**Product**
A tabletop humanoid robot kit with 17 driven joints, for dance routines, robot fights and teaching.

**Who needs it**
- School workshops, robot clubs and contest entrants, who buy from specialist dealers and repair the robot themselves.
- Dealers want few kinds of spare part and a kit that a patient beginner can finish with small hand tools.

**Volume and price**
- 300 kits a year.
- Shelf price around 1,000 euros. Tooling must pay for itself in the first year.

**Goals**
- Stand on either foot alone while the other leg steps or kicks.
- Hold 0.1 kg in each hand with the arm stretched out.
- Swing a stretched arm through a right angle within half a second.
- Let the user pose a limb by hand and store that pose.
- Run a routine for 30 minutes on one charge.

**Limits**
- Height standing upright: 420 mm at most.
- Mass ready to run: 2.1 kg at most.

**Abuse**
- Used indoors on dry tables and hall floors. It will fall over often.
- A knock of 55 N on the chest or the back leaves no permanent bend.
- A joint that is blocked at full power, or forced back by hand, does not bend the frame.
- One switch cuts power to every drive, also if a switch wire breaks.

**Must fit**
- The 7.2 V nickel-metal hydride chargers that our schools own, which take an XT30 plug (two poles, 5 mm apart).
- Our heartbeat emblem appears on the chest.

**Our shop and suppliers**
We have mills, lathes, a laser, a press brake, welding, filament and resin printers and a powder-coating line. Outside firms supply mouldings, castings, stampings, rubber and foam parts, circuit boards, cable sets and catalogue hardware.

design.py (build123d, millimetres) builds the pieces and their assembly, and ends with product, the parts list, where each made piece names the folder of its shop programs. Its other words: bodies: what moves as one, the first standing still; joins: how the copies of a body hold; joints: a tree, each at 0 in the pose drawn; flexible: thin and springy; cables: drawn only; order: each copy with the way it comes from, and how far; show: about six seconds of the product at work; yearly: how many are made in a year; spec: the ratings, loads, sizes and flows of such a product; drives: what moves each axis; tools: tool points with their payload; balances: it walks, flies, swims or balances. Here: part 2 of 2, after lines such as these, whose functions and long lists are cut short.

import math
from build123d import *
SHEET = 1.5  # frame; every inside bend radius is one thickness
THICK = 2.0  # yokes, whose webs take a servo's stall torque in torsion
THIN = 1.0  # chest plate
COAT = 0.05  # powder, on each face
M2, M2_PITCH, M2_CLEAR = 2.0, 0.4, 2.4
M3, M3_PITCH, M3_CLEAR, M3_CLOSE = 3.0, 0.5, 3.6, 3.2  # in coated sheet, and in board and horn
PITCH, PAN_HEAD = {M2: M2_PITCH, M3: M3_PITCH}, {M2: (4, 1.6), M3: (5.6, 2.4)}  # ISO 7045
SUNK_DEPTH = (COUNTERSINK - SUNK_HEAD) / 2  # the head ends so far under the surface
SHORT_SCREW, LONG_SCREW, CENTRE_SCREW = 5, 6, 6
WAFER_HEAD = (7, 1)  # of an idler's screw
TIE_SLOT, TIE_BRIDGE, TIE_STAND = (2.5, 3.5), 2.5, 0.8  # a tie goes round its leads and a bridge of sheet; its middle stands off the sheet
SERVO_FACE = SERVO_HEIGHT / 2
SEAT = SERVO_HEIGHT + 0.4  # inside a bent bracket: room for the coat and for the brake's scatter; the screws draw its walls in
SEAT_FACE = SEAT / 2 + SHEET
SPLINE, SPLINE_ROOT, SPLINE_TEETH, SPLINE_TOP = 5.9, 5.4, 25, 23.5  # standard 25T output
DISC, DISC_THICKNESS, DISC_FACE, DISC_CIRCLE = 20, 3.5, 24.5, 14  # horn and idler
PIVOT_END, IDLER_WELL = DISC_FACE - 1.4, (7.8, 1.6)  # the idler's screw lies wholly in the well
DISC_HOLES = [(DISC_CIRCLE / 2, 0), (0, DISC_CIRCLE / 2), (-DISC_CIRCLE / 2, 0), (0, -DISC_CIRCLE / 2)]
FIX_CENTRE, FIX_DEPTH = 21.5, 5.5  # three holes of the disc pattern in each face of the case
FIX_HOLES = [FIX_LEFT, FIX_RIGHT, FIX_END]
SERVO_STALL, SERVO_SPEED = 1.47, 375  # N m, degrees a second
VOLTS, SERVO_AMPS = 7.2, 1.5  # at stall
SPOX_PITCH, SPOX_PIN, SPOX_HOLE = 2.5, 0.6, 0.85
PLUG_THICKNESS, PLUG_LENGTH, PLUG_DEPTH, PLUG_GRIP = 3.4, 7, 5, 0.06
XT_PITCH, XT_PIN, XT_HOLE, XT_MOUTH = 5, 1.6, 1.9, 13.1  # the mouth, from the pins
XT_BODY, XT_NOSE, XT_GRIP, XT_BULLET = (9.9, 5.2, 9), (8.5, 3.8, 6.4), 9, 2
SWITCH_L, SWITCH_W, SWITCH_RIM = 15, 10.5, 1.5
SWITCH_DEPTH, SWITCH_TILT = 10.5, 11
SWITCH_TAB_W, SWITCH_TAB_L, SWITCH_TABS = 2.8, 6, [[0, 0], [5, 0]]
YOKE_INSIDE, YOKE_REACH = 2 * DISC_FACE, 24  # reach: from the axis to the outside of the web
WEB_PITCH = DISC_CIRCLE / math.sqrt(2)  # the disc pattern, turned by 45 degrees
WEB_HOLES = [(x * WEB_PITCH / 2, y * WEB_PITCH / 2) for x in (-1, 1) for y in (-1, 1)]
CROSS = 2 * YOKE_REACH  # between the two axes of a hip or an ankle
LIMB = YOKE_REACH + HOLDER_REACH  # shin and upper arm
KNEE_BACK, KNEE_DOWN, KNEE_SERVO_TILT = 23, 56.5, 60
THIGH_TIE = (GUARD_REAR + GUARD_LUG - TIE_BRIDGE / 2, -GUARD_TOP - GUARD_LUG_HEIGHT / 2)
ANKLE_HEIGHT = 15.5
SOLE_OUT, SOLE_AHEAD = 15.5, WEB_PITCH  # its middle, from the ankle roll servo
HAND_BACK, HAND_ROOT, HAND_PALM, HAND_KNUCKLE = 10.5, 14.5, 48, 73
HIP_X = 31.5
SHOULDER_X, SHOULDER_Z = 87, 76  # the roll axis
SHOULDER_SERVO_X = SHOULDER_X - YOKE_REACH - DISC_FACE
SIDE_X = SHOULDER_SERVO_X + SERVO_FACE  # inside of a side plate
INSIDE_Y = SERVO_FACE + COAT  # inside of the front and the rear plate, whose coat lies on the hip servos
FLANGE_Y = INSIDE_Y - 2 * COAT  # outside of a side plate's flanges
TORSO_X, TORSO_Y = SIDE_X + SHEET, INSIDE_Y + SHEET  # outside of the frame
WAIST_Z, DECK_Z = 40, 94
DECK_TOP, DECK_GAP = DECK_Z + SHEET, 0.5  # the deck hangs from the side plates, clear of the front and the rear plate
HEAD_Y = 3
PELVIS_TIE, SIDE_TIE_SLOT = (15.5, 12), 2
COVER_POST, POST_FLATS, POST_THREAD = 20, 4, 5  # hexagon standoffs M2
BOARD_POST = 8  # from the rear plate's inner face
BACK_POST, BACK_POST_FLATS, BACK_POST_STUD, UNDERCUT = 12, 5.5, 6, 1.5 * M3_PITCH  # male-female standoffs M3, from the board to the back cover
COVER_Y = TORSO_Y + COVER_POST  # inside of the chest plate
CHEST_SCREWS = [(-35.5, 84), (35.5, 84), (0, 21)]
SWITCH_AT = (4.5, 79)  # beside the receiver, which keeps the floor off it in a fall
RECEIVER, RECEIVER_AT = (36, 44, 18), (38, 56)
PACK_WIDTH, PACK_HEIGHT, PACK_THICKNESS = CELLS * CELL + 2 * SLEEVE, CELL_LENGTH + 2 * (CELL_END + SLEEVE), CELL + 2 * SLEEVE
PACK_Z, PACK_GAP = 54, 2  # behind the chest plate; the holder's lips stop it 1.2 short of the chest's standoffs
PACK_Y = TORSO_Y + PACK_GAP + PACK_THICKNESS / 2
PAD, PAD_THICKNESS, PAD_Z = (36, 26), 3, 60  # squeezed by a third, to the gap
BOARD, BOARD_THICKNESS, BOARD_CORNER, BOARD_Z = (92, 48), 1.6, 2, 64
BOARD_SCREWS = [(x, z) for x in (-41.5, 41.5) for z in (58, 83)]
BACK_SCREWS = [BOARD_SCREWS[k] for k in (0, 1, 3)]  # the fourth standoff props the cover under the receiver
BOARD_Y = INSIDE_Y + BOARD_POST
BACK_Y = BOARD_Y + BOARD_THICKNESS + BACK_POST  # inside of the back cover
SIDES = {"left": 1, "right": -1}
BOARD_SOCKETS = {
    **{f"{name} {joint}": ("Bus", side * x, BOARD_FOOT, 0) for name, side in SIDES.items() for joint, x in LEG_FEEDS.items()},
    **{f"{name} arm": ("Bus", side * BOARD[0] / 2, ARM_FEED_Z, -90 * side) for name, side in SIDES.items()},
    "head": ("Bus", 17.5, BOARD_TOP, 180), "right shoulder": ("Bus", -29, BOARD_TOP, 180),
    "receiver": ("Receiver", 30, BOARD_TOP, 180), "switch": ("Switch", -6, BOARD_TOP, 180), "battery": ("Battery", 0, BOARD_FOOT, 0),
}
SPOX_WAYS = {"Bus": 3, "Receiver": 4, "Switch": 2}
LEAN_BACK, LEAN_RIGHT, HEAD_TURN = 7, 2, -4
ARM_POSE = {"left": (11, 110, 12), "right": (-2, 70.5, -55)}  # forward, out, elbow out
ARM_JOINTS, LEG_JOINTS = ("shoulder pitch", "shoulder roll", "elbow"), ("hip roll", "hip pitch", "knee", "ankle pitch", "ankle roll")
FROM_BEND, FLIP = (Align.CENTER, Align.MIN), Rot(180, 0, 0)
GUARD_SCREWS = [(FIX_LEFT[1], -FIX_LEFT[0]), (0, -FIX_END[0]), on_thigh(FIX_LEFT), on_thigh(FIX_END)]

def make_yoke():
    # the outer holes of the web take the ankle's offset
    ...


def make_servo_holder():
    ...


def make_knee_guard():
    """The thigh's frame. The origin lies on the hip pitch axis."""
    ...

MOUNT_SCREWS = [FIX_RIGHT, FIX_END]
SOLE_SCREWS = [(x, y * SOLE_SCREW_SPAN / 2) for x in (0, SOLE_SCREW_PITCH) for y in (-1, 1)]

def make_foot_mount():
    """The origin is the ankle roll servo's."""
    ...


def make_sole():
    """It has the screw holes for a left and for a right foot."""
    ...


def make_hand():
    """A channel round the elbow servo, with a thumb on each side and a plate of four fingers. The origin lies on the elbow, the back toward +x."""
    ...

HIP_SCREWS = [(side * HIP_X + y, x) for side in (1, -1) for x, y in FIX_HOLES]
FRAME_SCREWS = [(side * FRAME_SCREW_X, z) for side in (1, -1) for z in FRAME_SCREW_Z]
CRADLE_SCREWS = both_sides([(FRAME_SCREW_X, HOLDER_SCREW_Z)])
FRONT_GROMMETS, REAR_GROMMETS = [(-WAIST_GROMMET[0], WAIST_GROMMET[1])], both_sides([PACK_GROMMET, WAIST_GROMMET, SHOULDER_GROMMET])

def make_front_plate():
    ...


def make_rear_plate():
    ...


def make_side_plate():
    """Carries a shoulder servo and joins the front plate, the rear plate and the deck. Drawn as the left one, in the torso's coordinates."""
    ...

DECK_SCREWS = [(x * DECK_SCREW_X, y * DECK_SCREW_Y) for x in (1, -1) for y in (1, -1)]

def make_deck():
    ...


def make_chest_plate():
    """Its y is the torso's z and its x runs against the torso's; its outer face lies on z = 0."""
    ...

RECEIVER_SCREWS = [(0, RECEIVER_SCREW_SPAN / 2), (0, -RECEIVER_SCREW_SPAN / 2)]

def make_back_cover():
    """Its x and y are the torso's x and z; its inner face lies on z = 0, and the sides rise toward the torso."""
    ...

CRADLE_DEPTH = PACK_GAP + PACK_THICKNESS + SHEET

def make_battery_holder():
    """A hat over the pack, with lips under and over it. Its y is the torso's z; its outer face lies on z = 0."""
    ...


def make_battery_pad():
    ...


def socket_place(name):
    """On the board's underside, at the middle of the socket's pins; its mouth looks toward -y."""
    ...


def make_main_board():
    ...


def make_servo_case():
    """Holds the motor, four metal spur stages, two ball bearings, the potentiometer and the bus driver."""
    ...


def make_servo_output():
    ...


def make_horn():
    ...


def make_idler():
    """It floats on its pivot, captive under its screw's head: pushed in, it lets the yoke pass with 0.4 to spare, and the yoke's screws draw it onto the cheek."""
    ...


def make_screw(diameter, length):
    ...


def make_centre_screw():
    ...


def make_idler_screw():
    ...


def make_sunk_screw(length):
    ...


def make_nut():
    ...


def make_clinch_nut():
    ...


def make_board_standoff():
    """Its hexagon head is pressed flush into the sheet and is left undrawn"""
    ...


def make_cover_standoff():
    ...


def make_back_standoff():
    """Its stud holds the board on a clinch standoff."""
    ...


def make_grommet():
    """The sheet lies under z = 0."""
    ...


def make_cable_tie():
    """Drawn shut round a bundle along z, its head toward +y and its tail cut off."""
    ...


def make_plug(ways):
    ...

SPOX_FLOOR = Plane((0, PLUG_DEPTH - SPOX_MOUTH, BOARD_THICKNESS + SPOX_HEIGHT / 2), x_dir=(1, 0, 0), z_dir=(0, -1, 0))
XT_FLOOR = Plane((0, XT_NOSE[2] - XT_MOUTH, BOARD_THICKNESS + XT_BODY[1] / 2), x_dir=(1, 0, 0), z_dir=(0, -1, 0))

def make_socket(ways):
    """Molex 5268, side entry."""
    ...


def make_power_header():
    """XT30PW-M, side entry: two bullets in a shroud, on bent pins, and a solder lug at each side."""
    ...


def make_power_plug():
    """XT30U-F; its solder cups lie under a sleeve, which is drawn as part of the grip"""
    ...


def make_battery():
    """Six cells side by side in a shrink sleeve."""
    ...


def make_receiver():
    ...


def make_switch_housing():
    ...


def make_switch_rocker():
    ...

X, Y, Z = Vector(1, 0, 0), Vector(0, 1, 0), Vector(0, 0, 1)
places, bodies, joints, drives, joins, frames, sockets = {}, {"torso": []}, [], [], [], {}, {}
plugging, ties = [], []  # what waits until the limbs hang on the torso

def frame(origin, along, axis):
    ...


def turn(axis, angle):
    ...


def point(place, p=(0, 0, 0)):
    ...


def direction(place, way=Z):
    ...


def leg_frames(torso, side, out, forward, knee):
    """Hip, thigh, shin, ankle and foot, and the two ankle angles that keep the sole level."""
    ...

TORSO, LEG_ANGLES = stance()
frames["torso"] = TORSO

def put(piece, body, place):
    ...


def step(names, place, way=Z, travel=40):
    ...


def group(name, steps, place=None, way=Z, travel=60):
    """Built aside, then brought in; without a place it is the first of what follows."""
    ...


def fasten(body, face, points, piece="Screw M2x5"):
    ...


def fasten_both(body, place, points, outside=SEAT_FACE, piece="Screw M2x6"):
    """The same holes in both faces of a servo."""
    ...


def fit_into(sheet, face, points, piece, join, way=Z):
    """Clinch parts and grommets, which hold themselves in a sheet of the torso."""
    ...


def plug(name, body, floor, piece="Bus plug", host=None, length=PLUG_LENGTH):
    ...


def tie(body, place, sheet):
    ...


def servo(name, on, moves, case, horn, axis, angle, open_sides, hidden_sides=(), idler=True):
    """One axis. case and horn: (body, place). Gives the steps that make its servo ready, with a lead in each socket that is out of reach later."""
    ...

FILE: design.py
def close_yoke(body, place):
    """The collar of the horn's centre screw goes into the cheek's centre hole first, as a pilot; then four screws in each cheek."""
    return [fasten(body, place * Pos(0, 0, DISC_FACE), [(0, 0)], "Centre screw"), *fasten_both(body, place, DISC_HOLES, DISC_FACE + THICK, "Screw M2x5")]


def back_to_back(body, yoke, piece, place):
    """A yoke and a second bracket, bolted together through their webs."""
    web, second = yoke * Pos(YOKE_REACH, 0, 0) * Rot(0, -90, 0), THICK if piece == "Yoke" else SHEET
    return [
        {"put": [put("Yoke", body, yoke)]}, step([put(piece, body, place)], yoke, X),
        fasten(body, web * Pos(0, 0, THICK), WEB_HOLES, "Screw M2x6"), fasten(body, web * FLIP * Pos(0, 0, second), WEB_HOLES, "Nut"),
    ]


def limb(name, body, yoke, case, ready):
    """Shin or upper arm: a yoke, a holder and its servo."""
    return [
        *back_to_back(body, yoke, "Servo holder", case * Pos(FIX_CENTRE, 0, 0)), *group(name + " servo", ready, case, -X),
        *fasten_both(body, case, FIX_HOLES),
    ]


def build_leg(name, side):
    """Gives the steps that make the hip roll servo ready, and those that build the leg and hang it on."""
    links = [f"{name} {link}" for link in ("hip", "thigh", "shin", "ankle", "foot")]
    (hip, thigh, shin, ankle, foot), angles = leg_frames(TORSO, side, *LEG_ANGLES[name])
    frames.update(zip(links, (hip, thigh, shin, ankle, foot)))
    out = side * X
    cases = [
        ("torso", TORSO * frame((side * HIP_X, 0, 0), Z, -Y)),
        (links[1], thigh * frame((0, 0, 0), -Z, out)),
        (links[1], thigh * frame((0, KNEE_BACK, -KNEE_DOWN), Z.rotate(Axis.X, KNEE_SERVO_TILT), out)),
        (links[2], shin * frame((0, 0, -LIMB), Z, out)),
        (links[4], foot * frame((0, 0, 0), out, -Y)),
    ]
    yokes = [
        (links[0], hip * frame((0, 0, 0), -Z, -Y)),
        (links[0], hip * frame((0, 0, -CROSS), Z, out)),
        (links[2], shin * frame((0, 0, 0), -Z, out)),
        (links[3], ankle * frame((0, 0, 0), -Z, out)),
        (links[3], ankle * frame((0, WEB_PITCH, -CROSS), Z, -Y)),
    ]
    axes = [direction(hip, -side * Y), direction(thigh, -X), direction(shin, X), direction(ankle, -X), direction(foot, -side * Y)]
    leads_in = [([-side], [side]), ([-side], []), ([side], []), ([side, -side], []), ([], [side])]  # open and hidden sockets
    ready = [
        servo(f"{name} {joint}", (["torso"] + links)[k], links[k], cases[k], yokes[k], axes[k], angles[k], *leads_in[k])
        for k, joint in enumerate(LEG_JOINTS)
    ]
    sole, mount = foot * Pos(side * SOLE_OUT, -SOLE_AHEAD, -ANKLE_HEIGHT), foot * frame((0, 0, 0), out, Z)
    foot_steps = [
        {"put": [put("Sole", links[4], sole)]}, step([put("Foot mount", links[4], mount)], foot),
        fasten(links[4], mount * Pos(SOLE_OUT, 0, SUNK_DEPTH - ANKLE_HEIGHT) * FLIP, SOLE_SCREWS, "Sole screw"),
        fasten(links[4], mount * Pos(SOLE_OUT, 0, 2 * SHEET - ANKLE_HEIGHT), SOLE_SCREWS, "Nut"),
        *group(name + " ankle roll servo", ready[4], foot), *fasten_both(links[4], mount * Rot(90, 0, 0), MOUNT_SCREWS, SEAT_FACE - SUNK_DEPTH, "Sunk screw"),
    ]
    guard = put("Knee guard", links[1], thigh)
    tie(links[1], thigh * frame((side * (TIE_STAND - SEAT / 2), *THIGH_TIE), out, side * Z), guard)
    thigh_steps = [
        {"put": [guard]}, *group(name + " hip pitch servo", ready[1], thigh, Y), *group(name + " knee servo", ready[2], cases[2][1], -X),
        *fasten_both(links[1], thigh * frame((0, 0, 0), Y, X), GUARD_SCREWS, SEAT_FACE - SUNK_DEPTH, "Sunk screw"),
    ]
    leg = [
        *foot_steps,
        *group(links[3], back_to_back(links[3], yokes[3][1], "Yoke", yokes[4][1]), yokes[4][1], X), *close_yoke(*yokes[4]),
        *group(links[2], limb(links[2], *yokes[2], cases[3][1], ready[3]), yokes[3][1], -X), *close_yoke(*yokes[3]),
        *group(links[1], thigh_steps, yokes[2][1], -X), *close_yoke(*yokes[2]),
        *group(links[0], back_to_back(links[0], yokes[0][1], "Yoke", yokes[1][1]), yokes[1][1], X), *close_yoke(*yokes[1]),
    ]
    return ready[0], [*group(name + " leg", leg, yokes[0][1], X), *close_yoke(*yokes[0])]


def build_arm(name, side):
    """Gives the steps that build a side of the torso onto the deck, and those that hang the arm on it."""
    links = [f"{name} {link}" for link in ("shoulder", "upper arm", "forearm")]
    angles, out = ARM_POSE[name], side * X
    shoulder = TORSO * Pos(side * SHOULDER_X, 0, SHOULDER_Z) * turn(-X, angles[0])
    upper = shoulder * turn(-side * Y, angles[1])
    fore = upper * Pos(0, 0, -LIMB) * turn(-side * Y, angles[2])
    frames.update(zip(links, (shoulder, upper, fore)))
    cases = [("torso", TORSO * frame((side * SHOULDER_SERVO_X, 0, SHOULDER_Z), -Z, out)), (links[1], upper * frame((0, 0, 0), -Z, -Y)), (links[2], fore * frame((0, 0, 0), -Z, -Y))]
    horn = shoulder * frame((side * (SHOULDER_SERVO_X - SHOULDER_X), 0, 0), Y + Z, out)
    yokes = [(links[0], horn), (links[0], shoulder * frame((0, 0, 0), -out, -Y)), (links[1], upper * frame((0, 0, -LIMB), Z, -Y))]
    axes = [direction(shoulder, -X), direction(upper, -side * Y), direction(fore, -side * Y)]
    leads_in = [([], [side]), ([side, -side], []), ([-side], [])]  # open and hidden sockets
    ready = [
        servo(f"{name} {joint}", (["torso"] + links)[k], links[k], cases[k], yokes[k], axes[k], angles[k], *leads_in[k], k > 0)
        for k, joint in enumerate(ARM_JOINTS)
    ]
    plate, nuts = put("Side plate", "torso", TORSO * frame((0, 0, 0), out, Z)), [p for p in FRAME_SCREWS + CRADLE_SCREWS if p[0] * side > 0]
    tie("torso", TORSO * frame((side * (SIDE_X + SHEET / 2), 0, WAIST_Z - 0.1), Z, side * Y), plate)
    side_steps = [
        {"put": [plate]}, fit_into(plate, front(SHEET - FLANGE_Y), nuts, "Clinch nut", "press"),
        fit_into(plate, rear(SHEET - FLANGE_Y), [(-x, z) for x, z in nuts], "Clinch nut", "press"),
        *group(name + " shoulder pitch servo", ready[0], TORSO, -out), fasten("torso", cases[0][1] * Pos(0, 0, SERVO_FACE + SHEET), FIX_HOLES, "Screw M2x6"),
    ]
    hand = fore * frame((0, 0, 0), out, Z)
    forearm = [*ready[2], step([put("Hand", links[2], hand)], hand, X), *fasten_both(links[2], hand * frame((0, 0, 0), -Z, -Y), FIX_HOLES)]
    arm = [*limb(links[1], *yokes[2], cases[1][1], ready[1]), *group(links[2], forearm, yokes[2][1], -X), *close_yoke(*yokes[2])]
    onto_deck = [  # its tab is lowered onto the deck and screwed at once
        {"group": name + " side", "steps": side_steps}, {"put": [f"@{name} side"], "path": [direction(TORSO, 2 * Z), direction(TORSO, 60 * out)]},
        fasten("torso", TORSO * Pos(0, 0, DECK_TOP + SHEET), [p for p in DECK_SCREWS if p[0] * side > 0], "Screw M3x5"),
    ]
    return onto_deck, [
        step([put("Yoke", *yokes[1])], horn), fasten(links[0], horn * Pos(0, 0, DISC_FACE), [(0, 0)], "Centre screw"),
        fasten(links[0], horn * Pos(0, 0, DISC_FACE + THICK), DISC_HOLES),
        *group(name + " arm", arm, shoulder, out), *close_yoke(*yokes[1]),
    ]


def build_head():
    """The head servo stands on its horn, which is screwed to the deck from below."""
    neck = TORSO * Pos(0, HEAD_Y, DECK_TOP + DISC_FACE)
    frames["head"] = neck * turn(Z, HEAD_TURN)
    horn, deck = neck * FLIP, put("Deck", "torso", TORSO * Pos(0, 0, DECK_Z))
    ready = servo("head", "torso", "head", ("head", frames["head"] * frame((0, 0, 0), -Y, -Z)), ("torso", horn), direction(neck), HEAD_TURN, (1, -1), idler=False)
    return [
        {"put": [deck]}, fit_into(deck, TORSO * Pos(0, 0, DECK_Z) * FLIP, DECK_SCREWS, "Clinch nut", "press"),
        *group("head servo", [*ready, fasten("torso", horn * Pos(0, 0, DISC_FACE), [(0, 0)], "Centre screw")], neck),
        fasten("torso", horn * Pos(0, 0, DISC_FACE + SHEET), DISC_HOLES),
    ]


def front(distance):
    """A face that looks forward; its x and y are the torso's x and z."""
    return TORSO * frame((0, -distance, 0), X, -Y)


def rear(distance):
    """A face that looks back; its x runs against the torso's."""
    return TORSO * frame((0, distance, 0), -X, Y)


def build_front():
    """Gives the steps that make the front plate ready, those that fit the pack, and those that fit the chest plate."""
    plate, pad = put("Front plate", "torso", front(INSIDE_Y)), put("Battery pad", "torso", front(TORSO_Y) * Pos(0, PAD_Z))
    joins.append([pad, plate, "glue"])
    return [
        {"put": [plate]}, fit_into(plate, front(TORSO_Y), FRONT_GROMMETS, "Grommet", "snap"),
        fasten("torso", front(TORSO_Y), CHEST_SCREWS, "Cover standoff"), fasten("torso", front(INSIDE_Y) * Rot(0, 180, 0), CHEST_SCREWS),
    ], [
        step([pad], TORSO, -Y), step([put("Battery", "torso", TORSO * Pos(0, -PACK_Y, PACK_Z))], TORSO, -Y),
        step([put("Battery holder", "torso", front(TORSO_Y + CRADLE_DEPTH) * Rot(0, 180, 0))], TORSO, -Y),
        fasten("torso", front(TORSO_Y + SHEET), CRADLE_SCREWS, "Screw M3x6"),
    ], [
        step([put("Chest plate", "torso", front(COVER_Y + THIN) * Rot(0, 180, 0))], TORSO, -Y), fasten("torso", front(COVER_Y + THIN), CHEST_SCREWS),
    ]


def build_rear():
    plate = put("Rear plate", "torso", rear(INSIDE_Y))
    for side in SIDES.values():
        tie("torso", TORSO * frame((side * PELVIS_TIE[0], TORSO_Y + TIE_STAND, PELVIS_TIE[1]), side * X, side * Z), plate)
    return [{"put": [plate]}, fit_into(plate, rear(INSIDE_Y), BOARD_SCREWS, "Board standoff", "press", -Z), fit_into(plate, rear(TORSO_Y), REAR_GROMMETS, "Grommet", "snap")]


def build_board():
    """Gives the steps that fit the board, and by name the step that plugs each of its sockets."""
    board = rear(BOARD_Y) * Pos(0, BOARD_Z)
    main = put("Main board", "torso", board)
    fitted, plugs = [{"put": [main]}], {}
    for name, (kind, *_) in BOARD_SOCKETS.items():
        place = board * socket_place(name)
        socket = put(kind + " socket", "torso", place)
        joins.append([socket, main, "solder"])
        fitted.append(step([socket], board, travel=15))
        floor, length = (SPOX_FLOOR, PLUG_LENGTH) if kind in SPOX_WAYS else (XT_FLOOR, XT_NOSE[2] + XT_GRIP)
        plugs[name] = plug(("board", name), "torso", place * floor.location, kind + " plug", socket, length)
    return [*group("board", fitted, board, travel=40), fasten("torso", rear(BOARD_Y + BOARD_THICKNESS), BOARD_SCREWS, "Back standoff")], plugs


def build_back():
    """The back cover, with the main switch and the receiver."""
    outside = rear(BACK_Y + SHEET)
    cover, switch = put("Back cover", "torso", front(-BACK_Y)), outside * Pos(-SWITCH_AT[0], SWITCH_AT[1]) * Rot(0, 0, -90)
    housing, rocker = put("Switch housing", "torso", switch), put("Switch rocker", "rocker", switch)
    joins.append([housing, cover, "snap"])
    joints.append({"name": "main switch", "type": "hinge", "on": "torso", "moves": "rocker", "at": point(switch, (0, 0, SWITCH_RIM / 2)), "axis": direction(switch, Y),
                   "range": [0, 2 * SWITCH_TILT], "holds_by": [rocker, housing]})
    for k, (x, y) in enumerate(SWITCH_TABS):
        way = Y if k else -Y
        sockets["switch", k] = ("torso", switch * Plane(Vector(x, y, -SWITCH_DEPTH - 0.6 * SWITCH_TAB_L) + way * SWITCH_TAB_W / 2, z_dir=way - 2 * X).location)
    back = [
        {"put": [cover]}, step([housing, rocker], switch), step([put("Receiver", "torso", outside * Pos(-RECEIVER_AT[0], RECEIVER_AT[1]))], switch),
        fasten("torso", front(-BACK_Y) * Pos(*RECEIVER_AT), RECEIVER_SCREWS),
    ]
    return [*group("back", back, outside, travel=40), fasten("torso", outside, [(-x, z) for x, z in BACK_SCREWS], "Screw M3x5")]


legs = {name: build_leg(name, side) for name, side in SIDES.items()}
arms = {name: build_arm(name, side) for name, side in SIDES.items()}
front_steps, pack_steps, chest_steps = build_front()
board_steps, board_plugs = build_board()
last_plugs = [board_plugs.pop(name) for name in ("switch", "receiver", "battery")]  # their mouths lie at the cover's open upper and lower edge
# The torso is built up from its front plate, so nothing is pushed in between two walls. While it is open, the pack's plug goes through the front grommet;
# the rear plate then comes on over the free plugs of the pack, the hip roll servos and the shoulder pitch servos, one to each of its grommets.
# Clinch parts are pressed in before the coat, and are listed here where their sheet is first taken up
# Both plugs of a lead are crimped to it; each is listed where it goes into its socket
# Every screw in a metal thread gets a drop of removable thread locker, which is not listed
order = [
    *front_steps, *[s for name in SIDES for s in group(name + " hip roll servo", legs[name][0], TORSO, Y)], fasten("torso", front(TORSO_Y), HIP_SCREWS, "Screw M2x6"),
    *group("shoulders", [*build_head(), *arms["left"][0], *arms["right"][0]], TORSO, Y), fasten("torso", front(TORSO_Y), FRAME_SCREWS, "Screw M3x5"),
    *pack_steps, *group("rear", build_rear(), TORSO, Y),
    fasten("torso", rear(TORSO_Y), HIP_SCREWS, "Screw M2x6"), fasten("torso", rear(TORSO_Y), FRAME_SCREWS + CRADLE_SCREWS, "Screw M3x5"),
    *[s for name in SIDES for s in legs[name][1] + arms[name][1]],
    *board_steps, *plugging, *board_plugs.values(), {"put": ties, "in_place": "tied"},
    *build_back(), *chest_steps, *last_plugs,
]

# ================================================================ leads
BUS_LEAD, SIGNAL_LEAD, POWER_WIRE, SWITCH_WIRE = 2.5, 2, 2.8, 1.3
WRAP, WRAP_FROM, WRAP_TO = 3.5, 8, -3  # spiral wrap on an arm's feed, between these points of it; drawn as a plain sleeve
IN_TIE = BUS_LEAD / 2 + COAT  # a tied lead's middle, from the sheet and from the middle of its pair


def down_the_leg(way):
    """The knee's and the ankle's feed lie side by side in the tie on the pelvis and in the tie on the thigh."""
    return ("torso", PELVIS_TIE[0] + way * IN_TIE, TORSO_Y + IN_TIE, PELVIS_TIE[1], -Z), ("thigh", IN_TIE - SEAT / 2, THIGH_TIE[0] + way * IN_TIE, THIGH_TIE[1], -Z)


(KNEE_AT_PELVIS, KNEE_AT_THIGH), (ANKLE_AT_PELVIS, ANKLE_AT_THIGH) = down_the_leg(-1), down_the_leg(1)
ARM_AT_WAIST = ("torso", SIDE_X + SHEET / 2, 0, WAIST_Z - IN_TIE, Y)
# Each lead's way between its plugs: a link, a point in that link's frame, whose x runs outward on a limb of either side, and in a tie its direction.
# The loops hold the slack for the joints' whole ranges, and none reaches inboard of its own leg's screw heads. The flat three-core leads are drawn round
TO_KNEE = [("torso", 21.5, 29, 25.5), KNEE_AT_PELVIS, ("torso", 14, 33, -4), ("hip", -16, 48.5, -28.5), ("hip", -14, 41.5, -47), ("thigh", -18, 17, -12.5),
           KNEE_AT_THIGH, ("thigh", -18, 21.5, -36.5), ("thigh", -13, 35, -47)]
TO_ARM = [("torso", 56.5, 33.5, 63.5), ("torso", 56, 29, 46.5), ("torso", 54, 20.5, 34.5), ("torso", 34.5, 7, 35), ("torso", 46, -13.5, 37), ARM_AT_WAIST]
ROUTES = {
    "hip feed": [("torso", 12.5, 25, 29.5), ("torso", 9, 17, 26), ("torso", 8, 12, 12)],
    "hip": [("torso", 47, 13, 5.5), ("hip", 36.5, 16, -20.5), ("hip", 24, 16, -37), ("thigh", -3.5, -8, 17.5), ("thigh", -10.5, -20.5, 2.5)],
    "left knee feed": [*TO_KNEE, ("thigh", -10.5, 36, -64.5), ("thigh", -5.5, 20.5, -73.5), ("thigh", -8, 0.5, -92.5), ("thigh", -22.5, -6, -84.5),
                       ("thigh", -18.5, 5, -71)],
    "right knee feed": [*TO_KNEE, ("thigh", -4.5, 38, -62), ("thigh", 6.5, 26, -74), ("thigh", 1.5, 7.5, -77), ("thigh", -9, 7, -72)],
    "ankle feed": [("torso", 29.5, 29, 25), ANKLE_AT_PELVIS, ("torso", 17.5, 33, -4), ("hip", -12, 52.5, -27.5), ("hip", -9, 47.5, -50), ("thigh", -18, 20, -13),
                   ANKLE_AT_THIGH, ("thigh", -13.5, 23.5, -35), ("shin", 12, 24, -31.5), ("shin", -8.5, 29, -49.5)],
    "ankle": [("shin", -15, -17.5, -59.5), ("ankle", -24, -28.5, -32.5), ("foot", -15.5, -7, 6), ("foot", -1, 8, 20.5)],
    "head": [("torso", 14, 32, 104), ("torso", 6.5, 38.5, 114.5), ("torso", -18, 42, 114), ("head", -28.5, -4, 7)],
    "neck": [("head", 24.5, 0.5, 10.5), ("torso", 14, 42.5, 110), ("torso", 22, 27.5, 92), ("torso", 24.5, 24.5, 77.5), ("torso", 25.5, 18, 72)],
    "shoulder feed": [("torso", 42, 26, 98.5), ("torso", 48, 24.5, 87), ("torso", 29.5, 23.5, 71), ("torso", 26, 16.5, 70.5)],
    "left arm feed": [*TO_ARM, ("torso", 57.5, 19, 35), ("torso", 67.5, 31.5, 34), ("upper arm", -12, 24, -25.5), ("upper arm", -19.5, 13.5, -21),
                      ("upper arm", -20, 11.5, -10.5)],
    "right arm feed": [*TO_ARM, ("torso", 56, 19.5, 31), ("torso", 66, 34.5, 35), ("upper arm", -11.5, 25.5, -26.5), ("upper arm", -19.5, 12.5, -22),
                       ("upper arm", -20.5, 11, -11)],
    "left elbow": [("upper arm", 21, 19, -12), ("upper arm", 11.5, 31, -28), ("upper arm", -1, 39.5, -42.5), ("forearm", -20, 27, -12.5),
                   ("forearm", -20.5, 18, -9)],
    "right elbow": [("upper arm", 25, 20, -11.5), ("upper arm", 12.5, 33, -27), ("upper arm", -10, 40, -39.5), ("forearm", -22.5, 27.5, -17),
                    ("forearm", -20, 15, -10)],
    "receiver": [("torso", 30, 52, 92), ("torso", 30, 43, 100), ("torso", 30, 34, 96)],
    "battery plus": [("torso", -12, -21, 25), ("torso", -6.5, -2.5, 17), ("torso", -2.5, 19.5, 6), ("torso", -2.5, 30, 14.5)],
    "battery minus": [("torso", -8.5, -20.5, 25.5), ("torso", -3, -2.5, 17), ("torso", 2, 20, 6.5), ("torso", 2.5, 29.5, 14.5)],
    "switch in": [("torso", 8.5, 28.5, 86.5), ("torso", 5.5, 29, 96), ("torso", -3, 31.5, 95.5)],
    "switch out": [("torso", 1, 27.5, 80.5), ("torso", 2, 25, 92.5), ("torso", -4, 29.5, 96)],
}
PACK_LEADS, PACK_LEAD_SLOPE, RECEIVER_LEAD = {"plus": -12, "minus": -8.5}, 60, (30, 11)


def leave(end, link, spot):
    """A circular arc, square out of a plug: its start, middle and end, each with its link and direction."""
    arc = Edge.make_tangent_arc(point(end[1]), direction(end[1]), spot)
    return [(on, arc @ t, arc % t) for on, t in ((end[0], 0), (end[0], 0.5), (link, 1))]


def lead(start, end, route, limb="left", diameter=BUS_LEAD, finish="black rubber"):
    """From one plug to the next, smoothly through the points of its route, and straight through a tie."""
    links = [link if link in frames else f"{limb} {link}" for link, *_ in ROUTES[route]]
    spots = [Vector(point(frames[link], (SIDES[limb] * x, y, z))) for link, (_, x, y, z, *_) in zip(links, ROUTES[route])]
    ways = [((b - a).normalized() * (c - b).length + (c - b).normalized() * (b - a).length).normalized() for a, b, c in zip(spots, spots[1:], spots[2:])]
    ways = [direction(frames[link], *tied) if tied else way for link, (_, _, _, _, *tied), way in zip(links[1:], ROUTES[route][1:], ways)]
    arrival = [(link, spot, -way) for link, spot, way in reversed(leave(end, links[-1], spots[-1]))]
    path = [*leave(start, links[0], spots[0]), *zip(links[1:], spots[1:], ways), *arrival]
    return {"d": diameter, "finish": finish, "through": [[link, [round(v, 2) for v in spot], [round(v, 4) for v in way]] for link, spot, way in path]}


def beside(end, x):
    return end[0], end[1] * Pos(x, 0, 0)


# Supply: one 7.2 V rail from the NiMH pack (8.4 V when full), which has a 25 A link of its own, by two 1.5 mm2 wires and the XT30 plug (15 A, 30 A for a minute)
#   to the board, through a soldered, very fast 15 A fuse and two MOSFETs, and through a 3 A resettable fuse to each of the ten bus sockets.
#   The routine draws about 3 A on average and 5 A in its peaks. High-drain cells, wires and fuse have about 0.14 ohm: 6.8 V at 3 A, 6.5 V at 5 A.
#   No socket feeds more than two servos, so a stalled chain takes the 3 A that its contacts are rated for; its fuse is there for a crushed lead.
#   All 17 stalled would take 25.5 A at 7.2 V, which the board bears; the pack gives 17 A then, which plug and fuse bear for a short time. The controller switches off a servo that stays blocked.
# Stop: the main switch pulls the MOSFETs' gates down through two thin wires. Switched off, or with a wire broken, it cuts every drive.
# Charging: the pack's plug is drawn from the board, under the back cover, and goes onto a NiMH charger, which is no part of the robot. So no charger's voltage reaches a servo.
# Logic: 3.3 V, 0.1 A, from the board's regulator, behind a diode and 220 uF, for controller, memory, bus buffer and, by its own lead, the receiver. It runs down to 4.8 V on the rail.
# Bus: ground, 7.2 V and half-duplex data in each lead. Every servo has its own motor bridge and potentiometer, takes 1.5 A at stall, and has no brake.
#   left and right hip socket: hip roll, hip pitch           left and right knee socket: knee
#   left and right ankle socket: ankle pitch, ankle roll     left and right arm socket: shoulder roll, elbow
#   head socket: head, left shoulder pitch                   right shoulder socket: right shoulder pitch
on_receiver = ("torso", TORSO * Pos(RECEIVER_LEAD[0], BACK_Y + SHEET + RECEIVER_LEAD[1], RECEIVER_AT[1] + RECEIVER[1] / 2))
cables = [
    lead(sockets["board", "head"], sockets["head", 1], "head"), lead(sockets["head", -1], sockets["left shoulder pitch", 1], "neck"),
    lead(sockets["board", "right shoulder"], sockets["right shoulder pitch", -1], "shoulder feed", "right"),
    lead(on_receiver, sockets["board", "receiver"], "receiver", diameter=SIGNAL_LEAD),
]
for pole, way, colour in (("plus", 1, "red plastic"), ("minus", -1, "black plastic")):
    on_pack = ("torso", TORSO * Pos(PACK_LEADS[pole], -PACK_Y, PACK_Z - PACK_HEIGHT / 2) * Rot(PACK_LEAD_SLOPE, 0, 0) * FLIP)
    cables.append(lead(on_pack, beside(sockets["board", "battery"], way * XT_PITCH / 2), "battery " + pole, diameter=POWER_WIRE, finish=colour))
for tab, way, route in ((0, 1, "switch in"), (1, -1, "switch out")):
    cables.append(lead(sockets["switch", tab], beside(sockets["board", "switch"], way * SPOX_PITCH / 2), route, diameter=SWITCH_WIRE, finish="black plastic"))
for name, side in SIDES.items():
    feed, socket = lambda chain: sockets["board", f"{name} {chain}"], lambda joint, way: sockets[f"{name} {joint}", way * side]
    arm_feed = lead(feed("arm"), socket("shoulder roll", -1), name + " arm feed", name)
    cables += [
        lead(feed("hip"), socket("hip roll", 1), "hip feed", name), lead(socket("hip roll", -1), socket("hip pitch", -1), "hip", name),
        lead(feed("knee"), socket("knee", 1), name + " knee feed", name),
        lead(feed("ankle"), socket("ankle pitch", -1), "ankle feed", name), lead(socket("ankle pitch", 1), socket("ankle roll", 1), "ankle", name),
        arm_feed, {"d": WRAP, "finish": "black plastic", "through": arm_feed["through"][WRAP_FROM:WRAP_TO]},
        lead(socket("shoulder roll", 1), socket("elbow", -1), name + " elbow", name),
    ]


# ================================================================ the routine
THIGH = math.hypot(KNEE_BACK, KNEE_DOWN)
STRIDE, TRACK, STEP_HEIGHT, KICK = 40, 64, 15, (130, 50)  # the kick: ahead of the drawn right foot, and up
# The torso over the foot that carries it: its lean toward that side, and how far the middle between its hips lies inboard, ahead and high
ON_ONE, ON_BOTH, ASTRIDE, KICKING = (11, 4, 24, 212), (8, 3, 29, 205), (8, 16, 20, 202), (11, 4, 10, 212)
OTHER = {"left": "right", "right": "left"}


def arm_to(name, *angles):
    """Forward, out and elbow out, from hanging."""
    return {f"{name} {joint}": angle - drawn for joint, angle, drawn in zip(ARM_JOINTS, angles, ARM_POSE[name])}


def corner(a, b, opposite):
    """The angle between two sides of a triangle."""
    return math.degrees(math.acos((a * a + b * b - opposite * opposite) / (2 * a * b)))


def leg_to(name, torso, foot):
    """The five angles that bring the ankle roll axis to this point, with the sole level."""
    side, reach = SIDES[name], (torso.inverse() * Pos(foot)).position
    out = math.degrees(math.atan2(side * reach.X - HIP_X, -reach.Z))
    from_hip = (torso * Pos(side * HIP_X, 0, 0) * turn(-side * Y, out) * Pos(0, 0, -CROSS)).inverse()
    up = Vector(direction(from_hip))
    ankle = (from_hip * Pos(foot)).position + Vector(0, -WEB_PITCH, CROSS).rotate(Axis.X, -math.degrees(math.atan2(up.Y, up.Z)))
    pose = out, math.degrees(math.atan2(-ankle.Y, -ankle.Z)) + corner(THIGH, ankle.length, LIMB), 180 - corner(THIGH, LIMB, ankle.length)
    angles, drawn = leg_frames(torso, side, *pose)[1], leg_frames(TORSO, side, *LEG_ANGLES[name])[1]
    return {f"{name} {joint}": round(angle - before, 1) for joint, angle, before in zip(LEG_JOINTS, angles, drawn)}


def over(name, carriage, foot, other_foot):
    """The weight stands over one foot. The arm on that side is stretched out and the other folded forward, which takes load off the hip roll."""
    side, (lean, inboard, ahead, height) = SIDES[name], carriage
    torso = Pos(foot.X - side * inboard, foot.Y - ahead, height) * Rot(0, side * lean, 0) * Rot(-LEAN_BACK, 0, 0)
    return {**leg_to(name, torso, foot), **leg_to(OTHER[name], torso, other_foot), **arm_to(name, 0, 90, 0), **arm_to(OTHER[name], 80, 5, -80)}


def beat(seconds, head, *limbs):
    return {"move": {"head": head - HEAD_TURN, **{joint: angle for moves in limbs for joint, angle in moves.items()}}, "seconds": seconds}


LEFT_FOOT, RIGHT_FOOT, LIFT = frames["left foot"].position, frames["right foot"].position, STEP_HEIGHT * Z
LEFT_STEP, RIGHT_STEP = RIGHT_FOOT + TRACK * X - STRIDE / 2 * Y, RIGHT_FOOT - STRIDE * Y
AS_DRAWN = {**leg_to("left", TORSO, LEFT_FOOT), **leg_to("right", TORSO, RIGHT_FOOT)}
# It waves, steps in, kicks, steps on and out again, and cheers. Its weight shifts slowly over one sole before the other rises, and no sole is dragged.
# On one leg the hip roll and the knee hold less than their rated torque.
show = [
    beat(0.3, 50, arm_to("left", 0, 125, 55)), beat(0.3, 50, arm_to("left", 0, 110, -10)),
    beat(0.9, -50, over("right", ASTRIDE, RIGHT_FOOT, LEFT_FOOT)),
    beat(0.7, 0, over("right", ON_ONE, RIGHT_FOOT, LEFT_STEP + LIFT)), beat(0.3, 0, over("right", ON_BOTH, RIGHT_FOOT, LEFT_STEP)),
    beat(0.8, 0, over("left", ON_BOTH, LEFT_STEP, RIGHT_FOOT)), beat(0.4, 0, over("left", ON_ONE, LEFT_STEP, RIGHT_STEP + LIFT)),
    beat(0.4, 0, over("left", KICKING, LEFT_STEP, RIGHT_FOOT - KICK[0] * Y + KICK[1] * Z)),
    beat(0.4, 0, over("left", ON_ONE, LEFT_STEP, RIGHT_STEP + LIFT)), beat(0.3, 0, over("left", ON_BOTH, LEFT_STEP, RIGHT_STEP)),
    beat(0.8, 0, over("right", ON_BOTH, RIGHT_STEP, LEFT_STEP)), beat(0.3, 0, over("right", ON_ONE, RIGHT_STEP, LEFT_STEP - STRIDE * 3 / 4 * Y + LIFT)),
    beat(0.7, 0, over("right", ASTRIDE, RIGHT_STEP, LEFT_FOOT - STRIDE * Y)),
    beat(0.9, 0, AS_DRAWN, *[arm_to(name, 0, 150, 25) for name in SIDES]), beat(0.5, HEAD_TURN, *[arm_to(name, *ARM_POSE[name]) for name in SIDES]),
]


# ================================================================ the parts list
def thread(diameter, start, end, male=False):
    return {"male": male, "d": diameter, "pitch": PITCH[diameter], "from": list(start), "to": list(end)}


def sheet_piece(folder):
    return {"folder": folder, "material": "aluminium 5052-H32", "finish": "white paint"}  # powder coat


def bought(name, material, finish, grams, threads=()):
    return {"bought": name, "material": material, "finish": finish, "grams": grams, **({"threads": list(threads)} if threads else {})}


KNOCK = 55  # N
SERVO = "serial-bus robot servo, double shaft, SCS15 type, 6 to 8.4 V, 1.47 N m and 1.5 A at stall, metal gears 275:1, potentiometer"
SWITCH = "rectangular rocker switch 15 x 10.5, cut-out 13.5 x 8.5, 1-pole, 3 A"
CASE_THREADS = [thread(M2, (x, y, face * SERVO_FACE), (x, y, face * (SERVO_FACE - FIX_DEPTH))) for face in (1, -1) for x, y in FIX_HOLES]

DISC_THREADS = [thread(M2, (x, y, DISC_FACE), (x, y, DISC_FACE - DISC_THICKNESS)) for x, y in DISC_HOLES]
POST_THREADS = [thread(M2, (0, 0, 0), (0, 0, POST_THREAD)), thread(M2, (0, 0, COVER_POST), (0, 0, COVER_POST - POST_THREAD))]
BACK_POST_THREADS = [thread(M3, (0, 0, -UNDERCUT), (0, 0, -BACK_POST_STUD), True), thread(M3, (0, 0, BACK_POST), (0, 0, BACK_POST - BACK_POST_STUD))]

if __name__ == "__main__":
    def copies(piece, shape):
        return [place * shape for place in places[piece]]

    assembly = Compound(children=[
        *copies("Front plate", make_front_plate()),  # Front plate
        *copies("Rear plate", make_rear_plate()),  # Rear plate
        *copies("Side plate", make_side_plate()),  # Side plate
        *copies("Deck", make_deck()),  # Deck
        *copies("Chest plate", make_chest_plate()),  # Chest plate
        *copies("Back cover", make_back_cover()),  # Back cover
        *copies("Battery holder", make_battery_holder()),  # Battery holder
        *copies("Battery pad", make_battery_pad()),  # Battery pad
        *copies("Main board", make_main_board()),  # Main board
        *copies("Yoke", make_yoke()),  # Yoke
        *copies("Servo holder", make_servo_holder()),  # Servo holder
        *copies("Knee guard", make_knee_guard()),  # Knee guard
        *copies("Foot mount", make_foot_mount()),  # Foot mount
        *copies("Sole", make_sole()),  # Sole
        *copies("Hand", make_hand()),  # Hand
        *copies("Servo case", make_servo_case()),  # Servo case
        *copies("Servo output", make_servo_output()),  # Servo output
        *copies("Horn", make_horn()),  # Horn
        *copies("Idler disc", make_idler()),  # Idler disc
        *copies("Battery", make_battery()),  # Battery
        *copies("Receiver", make_receiver()),  # Receiver
        *copies("Switch housing", make_switch_housing()),  # Switch housing
        *copies("Switch rocker", make_switch_rocker()),  # Switch rocker
        *copies("Bus socket", make_socket(SPOX_WAYS["Bus"])),  # Bus socket
        *copies("Bus plug", make_plug(SPOX_WAYS["Bus"])),  # Bus plug
        *copies("Receiver socket", make_socket(SPOX_WAYS["Receiver"])),  # Receiver socket
        *copies("Receiver plug", make_plug(SPOX_WAYS["Receiver"])),  # Receiver plug
        *copies("Battery socket", make_power_header()),  # Battery socket
        *copies("Battery plug", make_power_plug()),  # Battery plug
        *copies("Switch socket", make_socket(SPOX_WAYS["Switch"])),  # Switch socket
        *copies("Switch plug", make_plug(SPOX_WAYS["Switch"])),  # Switch plug
        *copies("Grommet", make_grommet()),  # Grommet
        *copies("Cable tie", make_cable_tie()),  # Cable tie
        *copies("Cover standoff", make_cover_standoff()),  # Cover standoff
        *copies("Board standoff", make_board_standoff()),  # Board standoff
        *copies("Back standoff", make_back_standoff()),  # Back standoff
        *copies("Clinch nut", make_clinch_nut()),  # Clinch nut
        *copies("Screw M2x5", make_screw(M2, SHORT_SCREW)),  # Screw M2x5
        *copies("Screw M2x6", make_screw(M2, LONG_SCREW)),  # Screw M2x6
        *copies("Screw M3x5", make_screw(M3, SHORT_SCREW)),  # Screw M3x5
        *copies("Screw M3x6", make_screw(M3, LONG_SCREW)),  # Screw M3x6
        *copies("Centre screw", make_centre_screw()),  # Centre screw
        *copies("Idler screw", make_idler_screw()),  # Idler screw
        *copies("Sole screw", make_sunk_screw(SHORT_SCREW)),  # Sole screw
        *copies("Sunk screw", make_sunk_screw(LONG_SCREW)),  # Sunk screw
        *copies("Nut", make_nut()),  # Nut
    ])

product = {
    "name": "17-axis servo humanoid",
    "yearly": 300,
    "pieces": {
        **{name: sheet_piece(name.lower().replace(" ", "_")) for name in (
            "Front plate", "Rear plate", "Side plate", "Deck", "Chest plate", "Back cover", "Battery holder", "Yoke", "Servo holder", "Knee guard", "Foot mount", "Sole", "Hand")},
        "Battery pad": {"folder": "battery_pad", "material": "foam", "finish": "black foam"},
        "Main board": {"folder": "main_board", "material": "FR4", "finish": "green plastic"},  # solder mask
        "Servo case": bought(SERVO, "PA6-GF30", "black plastic", 51, CASE_THREADS + [thread(M3, (0, 0, -PIVOT_END), (0, 0, CENTRE_SCREW + 1 - PIVOT_END))]),
        "Servo output": bought(SERVO, "brass", "brass", 2, [thread(M3, (0, 0, SPLINE_TOP), (0, 0, SPLINE_TOP - CENTRE_SCREW))]),
        "Horn": bought("servo disc horn 25T, 20 mm, 4 x M2 on 14", "aluminium", "black anodised aluminium", 2.4, DISC_THREADS),
        "Idler disc": bought("servo idler disc, 20 mm, 4 x M2 on 14", "aluminium", "black anodised aluminium", 2.4, DISC_THREADS),
        "Battery": bought("NiMH battery pack 7.2 V 2300 mAh, 6 x AA high-rate cells of 20 milliohm side by side, with 25 A fuse link and lead", "NiMH cells in PVC sleeve", "black plastic", 180),
        "Receiver": bought("2.4 GHz remote receiver module, 3.3 V 30 mA, serial output, with lead", "ABS", "black plastic", 14, [thread(M2, (x, y, 0), (x, y, SHORT_SCREW)) for x, y in RECEIVER_SCREWS]),
        "Switch housing": bought(SWITCH, "PA6", "black plastic", 1.4),
        "Switch rocker": bought(SWITCH, "PA6", "black plastic", 0.5),
        "Bus socket": bought("Molex SPOX 5268 header, 3 ways, 3 A", "PA6", "white plastic", 0.3),
        "Bus plug": bought("Molex SPOX 5264 plug, 3 ways, 3 A", "PA6", "white plastic", 0.2),
        "Receiver socket": bought("Molex SPOX 5268 header, 4 ways", "PA6", "white plastic", 0.4),
        "Receiver plug": bought("Molex SPOX 5264 plug, 4 ways", "PA6", "white plastic", 0.3),
        "Battery socket": bought("Amass XT30PW-M header, 2 ways, 15 A, 30 A peak", "PA6", "yellow plastic", 1.2),
        "Battery plug": bought("Amass XT30U-F plug, 2 ways, 15 A, 30 A peak", "PA6", "yellow plastic", 1.0),
        "Switch socket": bought("Molex SPOX 5268 header, 2 ways", "PA6", "white plastic", 0.2),
        "Switch plug": bought("Molex SPOX 5264 plug, 2 ways", "PA6", "white plastic", 0.15),
        "Grommet": {**bought("rubber grommet for a 16 mm hole, 16 x 12, 1.5 mm panel", "rubber", "black rubber", 1.4), "flexible": True},
        "Cable tie": {**bought("cable tie 2.5 x 100, nylon, 80 N", "PA6", "white plastic", 0.15), "flexible": True},
        "Cover standoff": bought(f"hexagon standoff M2 x {COVER_POST}, female-female, {POST_FLATS} across flats, brass", "brass", "brass", 2.1, POST_THREADS),
        "Board standoff": {"bought": f"STANDOFF M3x{BOARD_POST}"},
        "Back standoff": bought(f"male-female hexagon standoff M3 x {BACK_POST} + {BACK_POST_STUD}, {BACK_POST_FLATS} across flats, brass", "brass", "brass", 2.67, BACK_POST_THREADS),
        "Clinch nut": {"bought": "CLINCH M3"},
        **{f"Screw M{diameter:g}x{length}": {"bought": f"ISO7045 M{diameter:g}x{length}"} for diameter in (M2, M3) for length in (SHORT_SCREW, LONG_SCREW)},
        "Centre screw": bought(f"collar pan head screw DIN 967 M3x{CENTRE_SCREW}", "steel", "nickel", 0.8, [thread(M3, (0, 0, 0), (0, 0, -CENTRE_SCREW), True)]),
        "Idler screw": bought(f"wafer head screw M3x{CENTRE_SCREW}, head {WAFER_HEAD[0]} x {WAFER_HEAD[1]}", "steel", "nickel", 0.6, [thread(M3, (0, 0, 0), (0, 0, -CENTRE_SCREW), True)]),
        "Sole screw": {"bought": f"ISO10642 M2x{SHORT_SCREW}"},
        "Sunk screw": {"bought": f"ISO10642 M2x{LONG_SCREW}", "finish": "zinc steel"},
        "Nut": {"bought": "ISO4032 M2"},
    },
    "bodies": bodies,
    "joins": joins,
    "joints": joints,
    "drives": drives,
    "tools": [{"on": f"Hand-{k + 1}", "at": point(frames[name + " forearm"], (0, 0, -HAND_KNUCKLE)), "payload_kg": 0.1} for k, name in enumerate(SIDES)],
    "balances": True,
    "cables": cables,
    "order": order,
    "show": show,
    "spec": {
        "grams": 1700, "volts": VOLTS, "watts": 33, "run_hours": 0.5,  # the watts are the routine's peak; half an hour of it takes 1.5 of the pack's 2.3 A h
        # every servo at stall, which is also where a hand turns it back; a knock of three times the robot's weight on chest and back
        "loads": [
            *[{"joint": drive["joint"], "newton_metres": SERVO_STALL} for drive in drives],
            *[{"on": cover, "newtons": KNOCK, "way": direction(TORSO, way)} for cover, way in (("Chest plate-1", Y), ("Back cover-1", -Y))],
        ],
    },
}
